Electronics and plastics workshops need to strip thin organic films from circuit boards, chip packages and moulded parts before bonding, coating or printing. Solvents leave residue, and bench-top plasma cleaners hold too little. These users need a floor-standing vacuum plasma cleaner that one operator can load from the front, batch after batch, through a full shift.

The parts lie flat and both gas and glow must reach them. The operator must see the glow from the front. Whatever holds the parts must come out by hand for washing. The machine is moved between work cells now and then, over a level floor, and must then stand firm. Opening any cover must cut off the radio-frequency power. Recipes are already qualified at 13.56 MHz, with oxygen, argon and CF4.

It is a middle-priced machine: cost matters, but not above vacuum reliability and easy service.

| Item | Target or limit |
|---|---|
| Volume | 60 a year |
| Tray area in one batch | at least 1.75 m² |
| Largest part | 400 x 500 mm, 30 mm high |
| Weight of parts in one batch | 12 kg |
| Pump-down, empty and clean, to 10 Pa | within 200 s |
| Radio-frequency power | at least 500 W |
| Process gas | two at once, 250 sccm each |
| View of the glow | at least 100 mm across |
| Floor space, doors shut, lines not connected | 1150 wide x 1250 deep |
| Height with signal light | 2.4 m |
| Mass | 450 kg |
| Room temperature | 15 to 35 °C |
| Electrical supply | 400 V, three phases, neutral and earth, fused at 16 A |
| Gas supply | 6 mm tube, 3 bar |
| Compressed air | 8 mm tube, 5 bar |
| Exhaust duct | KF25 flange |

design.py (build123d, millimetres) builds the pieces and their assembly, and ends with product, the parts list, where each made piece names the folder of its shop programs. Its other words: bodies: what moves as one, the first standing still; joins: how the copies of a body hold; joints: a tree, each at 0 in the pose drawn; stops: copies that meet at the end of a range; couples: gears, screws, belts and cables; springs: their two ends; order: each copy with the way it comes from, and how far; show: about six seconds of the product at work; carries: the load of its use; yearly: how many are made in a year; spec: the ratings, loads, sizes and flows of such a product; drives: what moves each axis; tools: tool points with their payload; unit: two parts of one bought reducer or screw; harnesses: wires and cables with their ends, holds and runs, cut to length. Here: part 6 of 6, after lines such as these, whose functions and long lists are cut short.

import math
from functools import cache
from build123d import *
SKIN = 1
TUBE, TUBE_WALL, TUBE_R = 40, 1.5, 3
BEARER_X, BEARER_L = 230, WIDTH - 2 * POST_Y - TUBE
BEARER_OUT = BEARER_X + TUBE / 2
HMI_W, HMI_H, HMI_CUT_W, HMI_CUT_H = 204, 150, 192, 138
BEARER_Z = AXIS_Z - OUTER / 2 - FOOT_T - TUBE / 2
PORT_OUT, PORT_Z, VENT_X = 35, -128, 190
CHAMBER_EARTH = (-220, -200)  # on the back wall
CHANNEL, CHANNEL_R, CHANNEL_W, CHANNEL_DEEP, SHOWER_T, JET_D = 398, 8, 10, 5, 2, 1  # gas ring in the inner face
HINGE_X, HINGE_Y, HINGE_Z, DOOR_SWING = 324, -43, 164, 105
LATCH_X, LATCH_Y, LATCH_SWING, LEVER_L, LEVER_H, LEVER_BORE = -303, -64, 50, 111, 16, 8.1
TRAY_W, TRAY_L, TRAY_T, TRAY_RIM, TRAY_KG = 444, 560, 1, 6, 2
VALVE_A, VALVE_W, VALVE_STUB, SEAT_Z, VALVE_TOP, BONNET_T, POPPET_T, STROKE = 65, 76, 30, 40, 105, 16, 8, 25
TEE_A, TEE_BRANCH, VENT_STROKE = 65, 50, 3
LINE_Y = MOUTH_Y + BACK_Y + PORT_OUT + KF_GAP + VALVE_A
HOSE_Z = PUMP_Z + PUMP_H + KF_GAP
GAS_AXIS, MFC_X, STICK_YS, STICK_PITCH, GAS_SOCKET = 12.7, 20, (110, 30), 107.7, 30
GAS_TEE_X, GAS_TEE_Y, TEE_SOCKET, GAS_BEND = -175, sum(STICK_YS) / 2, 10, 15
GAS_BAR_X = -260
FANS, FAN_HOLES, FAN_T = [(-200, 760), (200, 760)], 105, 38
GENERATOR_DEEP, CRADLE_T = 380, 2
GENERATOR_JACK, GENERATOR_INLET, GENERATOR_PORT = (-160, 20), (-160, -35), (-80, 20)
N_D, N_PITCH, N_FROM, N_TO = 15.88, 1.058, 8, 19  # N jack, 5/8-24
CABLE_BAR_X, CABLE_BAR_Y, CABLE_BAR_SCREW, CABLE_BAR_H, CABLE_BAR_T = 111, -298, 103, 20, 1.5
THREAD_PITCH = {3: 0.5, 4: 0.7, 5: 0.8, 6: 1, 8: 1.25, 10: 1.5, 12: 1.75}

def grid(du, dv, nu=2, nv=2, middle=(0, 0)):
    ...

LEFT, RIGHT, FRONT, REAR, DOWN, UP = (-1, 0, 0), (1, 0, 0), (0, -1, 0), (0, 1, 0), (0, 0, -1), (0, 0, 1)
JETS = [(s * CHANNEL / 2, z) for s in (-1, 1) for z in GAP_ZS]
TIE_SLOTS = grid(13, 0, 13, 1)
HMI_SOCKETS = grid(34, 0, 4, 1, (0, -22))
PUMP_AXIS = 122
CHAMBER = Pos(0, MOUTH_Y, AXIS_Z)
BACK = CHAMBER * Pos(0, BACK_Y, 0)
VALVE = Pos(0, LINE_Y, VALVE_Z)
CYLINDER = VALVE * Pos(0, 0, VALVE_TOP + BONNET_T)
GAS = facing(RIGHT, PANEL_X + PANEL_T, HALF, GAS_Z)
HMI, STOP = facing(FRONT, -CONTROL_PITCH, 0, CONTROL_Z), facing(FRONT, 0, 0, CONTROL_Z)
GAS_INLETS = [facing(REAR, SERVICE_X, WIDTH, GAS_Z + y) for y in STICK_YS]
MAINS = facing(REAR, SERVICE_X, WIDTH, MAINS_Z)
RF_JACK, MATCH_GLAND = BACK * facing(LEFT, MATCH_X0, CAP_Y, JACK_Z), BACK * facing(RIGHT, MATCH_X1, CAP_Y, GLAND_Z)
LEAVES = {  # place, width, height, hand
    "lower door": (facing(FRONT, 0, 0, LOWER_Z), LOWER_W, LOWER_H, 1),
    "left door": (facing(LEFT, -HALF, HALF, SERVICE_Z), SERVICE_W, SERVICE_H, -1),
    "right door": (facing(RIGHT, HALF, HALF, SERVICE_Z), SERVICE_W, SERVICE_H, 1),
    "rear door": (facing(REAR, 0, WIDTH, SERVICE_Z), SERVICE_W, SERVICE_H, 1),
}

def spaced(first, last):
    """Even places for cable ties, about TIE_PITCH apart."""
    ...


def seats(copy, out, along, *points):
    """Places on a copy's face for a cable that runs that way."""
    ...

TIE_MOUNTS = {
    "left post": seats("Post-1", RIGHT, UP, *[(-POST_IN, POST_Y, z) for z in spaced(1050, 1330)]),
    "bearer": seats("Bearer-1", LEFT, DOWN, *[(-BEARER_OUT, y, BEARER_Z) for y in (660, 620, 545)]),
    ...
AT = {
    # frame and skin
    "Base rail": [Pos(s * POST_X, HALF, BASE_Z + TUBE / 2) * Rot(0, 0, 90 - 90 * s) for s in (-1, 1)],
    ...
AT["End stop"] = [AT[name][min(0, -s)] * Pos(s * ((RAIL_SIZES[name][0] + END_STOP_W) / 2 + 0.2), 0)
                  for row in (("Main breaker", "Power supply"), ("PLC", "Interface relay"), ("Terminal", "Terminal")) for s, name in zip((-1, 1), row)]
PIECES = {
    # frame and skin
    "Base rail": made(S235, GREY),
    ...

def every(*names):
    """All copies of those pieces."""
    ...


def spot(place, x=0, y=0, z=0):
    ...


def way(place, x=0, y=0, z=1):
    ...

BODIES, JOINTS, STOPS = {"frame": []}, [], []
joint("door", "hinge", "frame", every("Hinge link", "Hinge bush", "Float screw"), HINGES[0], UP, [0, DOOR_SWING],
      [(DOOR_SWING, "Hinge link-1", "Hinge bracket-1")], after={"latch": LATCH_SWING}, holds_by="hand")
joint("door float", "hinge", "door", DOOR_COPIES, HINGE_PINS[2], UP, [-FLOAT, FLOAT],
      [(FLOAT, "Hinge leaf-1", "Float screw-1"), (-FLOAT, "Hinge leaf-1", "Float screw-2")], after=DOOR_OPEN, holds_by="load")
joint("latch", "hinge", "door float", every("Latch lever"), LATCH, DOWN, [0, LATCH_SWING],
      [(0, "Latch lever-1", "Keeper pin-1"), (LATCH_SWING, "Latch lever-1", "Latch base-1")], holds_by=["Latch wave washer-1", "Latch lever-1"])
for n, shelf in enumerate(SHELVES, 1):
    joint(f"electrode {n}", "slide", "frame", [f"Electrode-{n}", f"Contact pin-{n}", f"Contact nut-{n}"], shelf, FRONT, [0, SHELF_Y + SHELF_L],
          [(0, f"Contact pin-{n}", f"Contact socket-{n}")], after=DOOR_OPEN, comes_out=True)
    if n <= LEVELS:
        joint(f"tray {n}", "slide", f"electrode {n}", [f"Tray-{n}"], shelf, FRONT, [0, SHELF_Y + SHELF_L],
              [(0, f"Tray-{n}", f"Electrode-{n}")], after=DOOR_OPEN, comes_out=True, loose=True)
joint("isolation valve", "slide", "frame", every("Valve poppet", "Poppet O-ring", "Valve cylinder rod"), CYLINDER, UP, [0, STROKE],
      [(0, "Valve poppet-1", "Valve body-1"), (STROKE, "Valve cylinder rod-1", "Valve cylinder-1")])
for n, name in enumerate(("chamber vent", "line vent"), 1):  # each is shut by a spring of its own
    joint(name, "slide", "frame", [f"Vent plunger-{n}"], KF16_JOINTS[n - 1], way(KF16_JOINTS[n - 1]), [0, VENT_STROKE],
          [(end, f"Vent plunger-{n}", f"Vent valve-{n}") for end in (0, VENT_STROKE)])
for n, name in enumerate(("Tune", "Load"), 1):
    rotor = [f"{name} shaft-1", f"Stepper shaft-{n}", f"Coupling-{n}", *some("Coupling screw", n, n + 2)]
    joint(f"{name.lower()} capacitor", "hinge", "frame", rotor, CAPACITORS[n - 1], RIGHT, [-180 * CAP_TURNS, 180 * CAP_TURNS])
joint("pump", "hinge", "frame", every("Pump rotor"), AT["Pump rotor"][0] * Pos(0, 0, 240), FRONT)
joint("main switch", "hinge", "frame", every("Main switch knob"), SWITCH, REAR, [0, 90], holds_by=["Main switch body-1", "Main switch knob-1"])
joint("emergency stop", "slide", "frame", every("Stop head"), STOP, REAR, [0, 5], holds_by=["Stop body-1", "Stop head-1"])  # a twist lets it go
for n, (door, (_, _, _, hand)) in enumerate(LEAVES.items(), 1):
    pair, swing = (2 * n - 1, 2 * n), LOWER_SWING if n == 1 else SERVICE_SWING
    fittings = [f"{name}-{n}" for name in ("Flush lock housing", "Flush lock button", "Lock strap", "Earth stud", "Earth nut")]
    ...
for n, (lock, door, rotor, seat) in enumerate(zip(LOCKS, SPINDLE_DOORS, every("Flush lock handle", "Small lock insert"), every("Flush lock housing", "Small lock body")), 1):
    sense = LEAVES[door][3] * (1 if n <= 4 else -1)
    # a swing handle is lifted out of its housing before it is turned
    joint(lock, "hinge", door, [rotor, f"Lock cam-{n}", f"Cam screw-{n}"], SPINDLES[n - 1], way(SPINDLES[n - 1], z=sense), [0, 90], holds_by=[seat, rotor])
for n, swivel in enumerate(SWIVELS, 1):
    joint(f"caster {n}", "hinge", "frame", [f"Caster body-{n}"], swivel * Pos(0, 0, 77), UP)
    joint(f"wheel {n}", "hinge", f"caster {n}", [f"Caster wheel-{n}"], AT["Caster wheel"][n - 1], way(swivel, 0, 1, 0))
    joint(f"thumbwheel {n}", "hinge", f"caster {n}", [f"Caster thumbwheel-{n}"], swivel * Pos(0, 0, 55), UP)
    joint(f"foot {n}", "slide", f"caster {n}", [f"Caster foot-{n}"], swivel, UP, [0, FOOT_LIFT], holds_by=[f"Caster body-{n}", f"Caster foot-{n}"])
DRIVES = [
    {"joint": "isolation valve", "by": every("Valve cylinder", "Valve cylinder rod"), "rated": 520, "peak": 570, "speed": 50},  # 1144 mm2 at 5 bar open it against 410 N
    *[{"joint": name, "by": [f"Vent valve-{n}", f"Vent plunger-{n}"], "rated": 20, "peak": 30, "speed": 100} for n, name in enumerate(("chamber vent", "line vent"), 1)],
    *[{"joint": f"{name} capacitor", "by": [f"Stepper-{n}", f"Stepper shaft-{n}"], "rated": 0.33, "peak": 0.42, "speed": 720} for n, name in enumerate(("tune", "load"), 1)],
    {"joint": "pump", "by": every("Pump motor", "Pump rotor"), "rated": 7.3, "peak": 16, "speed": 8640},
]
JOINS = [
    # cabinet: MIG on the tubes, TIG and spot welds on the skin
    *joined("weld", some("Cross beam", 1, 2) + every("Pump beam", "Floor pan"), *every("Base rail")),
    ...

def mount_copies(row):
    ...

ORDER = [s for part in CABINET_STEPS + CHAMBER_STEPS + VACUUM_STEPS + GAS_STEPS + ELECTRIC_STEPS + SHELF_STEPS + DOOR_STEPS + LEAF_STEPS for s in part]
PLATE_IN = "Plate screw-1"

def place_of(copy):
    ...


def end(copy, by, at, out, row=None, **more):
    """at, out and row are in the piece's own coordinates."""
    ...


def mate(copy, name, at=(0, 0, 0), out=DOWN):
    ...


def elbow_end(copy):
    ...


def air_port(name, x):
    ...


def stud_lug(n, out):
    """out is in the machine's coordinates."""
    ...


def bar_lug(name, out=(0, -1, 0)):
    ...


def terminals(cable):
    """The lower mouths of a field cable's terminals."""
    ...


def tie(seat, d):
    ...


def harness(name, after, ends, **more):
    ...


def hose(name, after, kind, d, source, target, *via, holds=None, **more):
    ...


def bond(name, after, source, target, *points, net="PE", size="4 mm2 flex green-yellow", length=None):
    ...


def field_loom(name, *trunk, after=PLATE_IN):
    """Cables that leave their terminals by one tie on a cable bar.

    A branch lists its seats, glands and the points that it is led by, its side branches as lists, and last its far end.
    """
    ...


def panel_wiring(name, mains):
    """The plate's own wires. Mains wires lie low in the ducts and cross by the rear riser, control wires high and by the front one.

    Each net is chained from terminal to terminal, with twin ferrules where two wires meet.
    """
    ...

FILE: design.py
def stepper_lead(n, name, length):
    phases = zip(("A-", "A+", "B+", "B-"), (4, 1, 3, 6), ("green", "black", "red", "blue"))
    ends = {"board": {"board": "Match board-1", "ref": f"J{n + 1}", "keyed": "by length"},
            "motor": end(f"Stepper-{n}", "JST PH 6", (0, -27, -34.5), (0, -1, 0), RIGHT, keyed="by length")}
    wires = [[f"{name.upper()}_{net}", f"board.{k}", f"motor.{pin}", f"AWG24 {colour}", 1.2] for k, (net, pin, colour) in enumerate(phases, 1)]
    return harness(f"{name} motor lead", "Match gland nut-1", ends, runs=[{"via": ["board", length, "motor"], "cover": "twisted"}], wires=wires)


def gland_hold(copy, along):
    return {"by": copy, "at": spot(place_of(copy), z=10), "along": list(along)}


def beam_seats(n, face, *xs):
    """Ties that go round a cross beam."""
    return seats(f"Cross beam-{n}", face, RIGHT, *[place_of(f"Cross beam-{n}").position + Vector(face) * TUBE / 2 + (x, 0, 0) for x in xs])


SAFETY_CHAIN = ["interlock 1", "interlock 2", "stop", "interlock 3", "interlock 4"]
FAR_ENDS = {  # screens are earthed in the plugs' shells
    "mains": {"by": "open", "at": spot(MAINS, z=90), "out": list(FRONT)},
    "pump": end("Pump motor-1", "lead", (136, -55, PUMP_AXIS + 118), (0, -1, 0)),
    "generator supply": end("Generator-1", "C13", (*GENERATOR_INLET, -GENERATOR_DEEP), DOWN, RIGHT),
    "generator control": end("Generator-1", "D-sub 15", (*GENERATOR_PORT, -GENERATOR_DEEP), DOWN, RIGHT),
    "chamber vent": end("Vent valve-1", "lead", (0, 32, 86), UP),
    "line vent": end("Vent valve-2", "lead", (14, 32, 72), RIGHT),
    "match": {"by": "strip", "at": spot(MATCH_GLAND, z=-14), "along": list(LEFT)},
    "fan 1": end("Roof fan-1", "lead", (45, -60, -FAN_T / 2), (0, -1, 0)),
    "fan 2": end("Roof fan-2", "lead", (-45, -60, -FAN_T / 2), (0, -1, 0)),
    "gauge": end("Vacuum gauge-1", "RJ45", (0, 0, 85), UP, RIGHT),
    "vacuum switch": end("Vacuum switch-1", "M12 4", (0, 0, 88), UP),
    "air switch": end("Air switch-1", "lead", (-16, 0, 47), LEFT),
    "pilot valve": end("Pilot valve-1", "lead", (-13, 52, 20), LEFT),
    **{f"gas valve {n}": end(f"Gas valve-{n}", "lead", (11, 24, 47), RIGHT) for n in (1, 2)},
    **{f"flow {n}": end(f"Flow controller-{n}", "D-sub 9", (-45, 0, 90.5), LEFT, UP, keyed="by length and label") for n in (1, 2)},
    "door sensor": end("Door sensor-1", "lead", (0, 0, -55.5), DOWN),
    "panel data": end("Touch panel-1", "D-sub 9", (HMI_SOCKETS[2][0], (1 - HMI_CUT_H) / 2, HMI_SOCKETS[2][1]), (0, -1, 0), RIGHT),
    "panel supply": end("Touch panel-1", "pluggable 5.08 3", (HMI_SOCKETS[3][0], (1 - HMI_CUT_H) / 2, HMI_SOCKETS[3][1]), (0, -1, 0), RIGHT),
    "tower": end("Tower stem-1", "lead", (0, 0, -14), DOWN),
    "stop": end("Stop contacts-1", "ferrule", (0, 0, -47), DOWN, pins={str(k): spot(STOP, x, y, -47) for k, (x, y) in enumerate(grid(10, 24), 1)}),
    **{f"interlock {n}": end(f"Interlock switch-{n}", "spade 4.8", (0, 0, -SKIN - 26), DOWN, (0, 1, 0), pitch=8) for n in (1, 2, 3, 4)},
}

BEARER, LEFT_POST, CHAMBER_FRONT, ROOF_MIDDLE = (TIE_MOUNTS[name] for name in ("bearer", "left post", "chamber front", "roof middle"))
GAS_BAR = seats("Cable bar-3", RIGHT, UP, *[spot(GAS, GAS_BAR_X, TIE_SLOTS[k][0], CABLE_BAR_H) for k in (0, 8)])
DOOR_HOSE_WAY = [[514, -10, 810], [468, -44, 768], [400, -48, 755], [320, -46, 780], [258, -44, 826]]

# Mains cable: 400 V from the works' supply, fused at 16 A; the most loaded phase carries 7.4 A.
# Pump cable: 400 V, 2.6 A, by Pump breaker and Contactor-1. Generator supply: 230 V, 4.8 A, by Generator breaker and Contactors 2 and 3.
# All else takes 24 V, 3.8 A at most, from Power supply by Control breaker-2. Valves and lamps have an Interface relay each.
# Rear loom: vent valves, and the Match board, which drives both steppers. Generator control: set point and powers on Analogue module-1.
# Roof loom: fans, gauge on Analogue module-1, vacuum switch on the PLC and the generator's interlock.
# Gas loom: gas and pilot valves, flow controllers on Analogue module-2, air switch on the PLC.
# Front loom: tower, touch panel and door sensor on the PLC, emergency stop and interlocks on Safety relay.
HARNESSES = [
    hose("Door gas hose", "@door", "black PTFE hose 6x4", 6, elbow_end("Side elbow-1"), elbow_end("Door elbow-1"), 526, *DOOR_HOSE_WAY, cover="conduit 14"),
    hose("Gas outlet hose", "Air inlet nut-1", "PTFE hose 6x4", 6, end("Gas tee-1", "fitting", (-TEE_SOCKET - 12, 0, 0), LEFT), end("Side elbow-1", "fitting", (0, 0, -26), DOWN),
         455, [350, 200, 1165], [375, 115, 1050], [415, 85, 935]),
    hose("Air supply hose", "Air inlet nut-1", "PU hose 8x5", 8, end("Air inlet-1", "fitting", (0, 0, -26), DOWN), air_port("Air regulator", 38), 265),
    hose("Air switch hose", "Air inlet nut-1", "PU hose 6x4", 6, air_port("Air regulator", -38), air_port("Air switch", 34), 100),
    hose("Pilot valve hose", "Air inlet nut-1", "PU hose 6x4", 6, air_port("Air switch", -34), air_port("Pilot valve", 34), 94),
    hose("Cylinder hose", "Air inlet nut-1", "PU hose 6x4", 6, air_port("Pilot valve", -34), end("Valve cylinder-1", "fitting", (45, 0, 10), RIGHT),
         114, "edge", 272, [305, 315, 865], "front", 107, "middle", 107, "rear", 550, [275, 780, 930], [230, LINE_Y, 1080],
         holds={"edge": tie(*TIE_MOUNTS["gas plate edge"], 6.4),
                **{name: tie(*seats("Bearer-2", RIGHT, REAR, (BEARER_OUT, y, BEARER_Z)), 6.4) for name, y in (("front", 450), ("middle", 555), ("rear", 660))}}),
    hose("RF cable", "RF plug-2", "coax RG213, 50 ohm", 10.3, *[{**end(f"RF plug-{n}", "BNC", (0, -32, 34), (0, -1, 0)), "on": jack, "drawn": f"RF plug-{n}"} for n, jack in ((2, "Generator-1"), (1, "RF jack-1"))],
         255, "bearer", 555, holds={"bearer": tie(*seats("Bearer-1", RIGHT, REAR, (TUBE / 2 - BEARER_X, 660, BEARER_Z)), 10.3)}),
    field_loom("Mains cable", (-385, 760, 900), (-385, 885, 865), *beam_seats(4, REAR, *spaced(-295, 300)), gland_hold("Mains gland-1", REAR), "mains"),
    field_loom("Pump cable", BEARER[0], "pump"),
    field_loom("Generator supply", BEARER[1], "generator supply"),
    field_loom("Generator control", BEARER[2], (-170, 580, 685), "generator control"),
    field_loom("Rear loom", (-345, 720, 880), *beam_seats(4, UP, *spaced(-265, 35)), ["line vent"],
               *beam_seats(4, UP, 170), [(225, 885, 930), "chamber vent"], *TIE_MOUNTS["gas plate"], gland_hold("Match gland-1", LEFT), "match"),
    field_loom("Roof loom", (-318, 487, 930), *TIE_MOUNTS["chamber left"], ROOF_MIDDLE[0], ["gauge"], ["fan 1"], ROOF_MIDDLE[1], ["vacuum switch"], ROOF_MIDDLE[2], "fan 2",
               after=mount_copies("roof middle")[0]),
    field_loom("Gas loom", (-348, 260, 825), *beam_seats(3, DOWN, *spaced(-275, 275)), (335, 165, 792), (365, 232, 880), (363, 240, 980),
               GAS_BAR[0], ["pilot valve"], [(383, 340, 1085), "air switch"], ["gas valve 2"], ["flow 2"], GAS_BAR[1], ["gas valve 1"], "flow 1"),
    field_loom("Front loom", [*TIE_MOUNTS["front beam"], "interlock 1"],
               (-400, 230, 905), LEFT_POST[0], ["interlock 2"], *LEFT_POST[1:], ["door sensor"],
               CHAMBER_FRONT[0], ["panel data"], ["panel supply"], CHAMBER_FRONT[1], ["stop"],
               CHAMBER_FRONT[2], [*TIE_MOUNTS["chamber right"], *TIE_MOUNTS["rear post"], (400, 880, 1115), "interlock 4"],
               CHAMBER_FRONT[3], [*TIE_MOUNTS["right post down"], "interlock 3"], *TIE_MOUNTS["right post up"], "tower"),
    bond("Earth link", PLATE_IN, terminals("earth link"), bar_lug("earth link", LEFT), size="2.5 mm2 green-yellow"),
    bond("Supply earth", PLATE_IN, terminals("supply earth"), bar_lug("supply earth", LEFT), net="0V>PE", size="1.5 mm2 green-yellow"),
    bond("Frame bond", PLATE_IN, bar_lug("frame"), stud_lug(9, FRONT), (-339, 678, 965), (-290, 700, 845)),
    bond("Chamber bond", PLATE_IN, bar_lug("chamber"), end("Chamber back-1", "ring M6", (CHAMBER_EARTH[0], 0, CHAMBER_EARTH[1]), LEFT, REAR), (-335, 695, 965)),
    *[bond(f"{door.capitalize()} bond", f"@{door}", stud_lug(n + 4, way(place, hand, 0, 0)), stud_lug(n, DOWN), length=275) for n, (door, (place, _, _, hand)) in enumerate(LEAVES.items(), 1)],
    stepper_lead(1, "Tune", 95),
    stepper_lead(2, "Load", 90),
    panel_wiring("Power wiring", mains=True),
    panel_wiring("Control wiring", mains=False),
]

product = {
    "name": "Vacuum plasma cleaner",
    "yearly": 60,
    "pieces": {name: entry if "bought" in entry else {"folder": name.lower().replace(" ", "_"), **entry} for name, entry in PIECES.items()},
    "bodies": BODIES,
    "joins": JOINS,
    "joints": JOINTS,
    "stops": STOPS,
    "couples": [{"follows": f"thumbwheel {n}", "drive": f"foot {n}", "ratio": -360 / THREAD_PITCH[12], "between": [f"Caster thumbwheel-{n}", f"Caster foot-{n}"], "unit": True} for n in (1, 2, 3, 4)],
    "springs": [
        {"copy": "Valve spring-1", "from": ["frame", spot(CYLINDER)], "to": ["isolation valve", spot(VALVE, z=SEAT_Z + POPPET_T)]},
        {"copy": "Valve bellows-1", "from": ["frame", spot(VALVE, z=VALVE_TOP)], "to": ["isolation valve", spot(VALVE, z=SEAT_Z + POPPET_T)]},
    ],
    "drives": DRIVES,
    "tools": [{"on": f"Tray-{n}", "at": spot(place, z=-TRAY_T), "payload_kg": TRAY_KG} for n, place in enumerate(AT["Tray"], 1)],
    "carries": [{"on": [tray], "newtons": 10 * TRAY_KG} for tray in every("Tray")],
    "harnesses": HARNESSES,
    "order": ORDER,
    "show": [
        {"move": {"latch": LATCH_SWING}, "seconds": 0.4},
        {"move": {"door": DOOR_SWING}, "seconds": 1},
        {"move": {"tray 5": 320}, "seconds": 0.7},
        {"move": {"tray 5": 0}, "seconds": 0.7},
        {"move": {"door": 0}, "seconds": 1},
        {"move": {"latch": 0}, "seconds": 0.4},
        {"move": {"isolation valve": STROKE, "pump": 1440}, "seconds": 0.6},
        {"move": {"tune capacitor": 540, "load capacitor": -360, "pump": 3600}, "light": True, "seconds": 1},
        {"move": {"isolation valve": 0}, "seconds": 0.3},
        {"move": {"chamber vent": VENT_STROKE, "line vent": VENT_STROKE}, "seconds": 0.3},
    ],
    "spec": {
        "grams": 350000,
        "size": [1020, 1120, 2090],
        "mates": [
            *[mate(copy, "KF40 flange") for copy in every("Pump port", "Valve stub")],
            *[mate(copy, "KF16 flange") for copy in every("Small port")],
            mate("Exhaust port-1", "KF25 flange"),
            mate("RF jack-1", "N jack", (0, 0, N_TO), UP),
            mate("Flow controller-1", "face seal 1/4 male", (62, 0, GAS_AXIS), RIGHT),
            mate("Flow controller-2", "MFC foot"),
            ["Generator cradle-1", "rack 19"],
        ],
        "vacuum": every("Chamber flange", "Chamber side", "Chamber bottom", "Chamber top", "Chamber back", "Chamber door", "Viewport glass", "Valve body"),
        "mbar": 0.1,
        "wetted": every("Electrode", "Tray", "Comb", "Live bar", "Return bar", "Shower plate", "Pump baffle", "Feed insulator", "Feed rod", "Door seal"),
        "meets": ["O2 plasma", "Ar plasma"],
        "bar": 3,  # process gas at the inlets
        "loads": [{"in": copy, "bar": 1} for copy in ("Chamber side-1", "Valve body-1")],  # the atmosphere presses from outside
        "range_c": [15, 60],
        "hot": {"Pump-1": 75, "Exhaust port-1": 50, "Vent valve-1": 60, "Vent valve-2": 60},  # the pump, the gas that leaves it, and the solenoids
        "flows": [
            {"of": "vacuum", "bar": 1, "in": spot(BACK, 0, -10, PORT_Z), "out": [0, LINE_Y, HOSE_Z - 20], "open": {"isolation valve": STROKE}, "shut": {"isolation valve": 0}},
            {"of": "air", "bar": 1, "in": spot(AT["Vent valve"][0], 0, -46, 38), "out": spot(BACK, VENT_X, -10, PORT_Z), "open": {"chamber vent": VENT_STROKE}, "shut": {"chamber vent": 0}},
            {"of": "oxygen", "bar": 3, "in": spot(GAS_INLETS[0], z=14), "out": spot(CHAMBER, JETS[0][0], SHOWER_T - 0.5, JETS[0][1])},
        ],
        "volts": 400,
        "watts": 2400,  # pump, generator and controls
    },
}
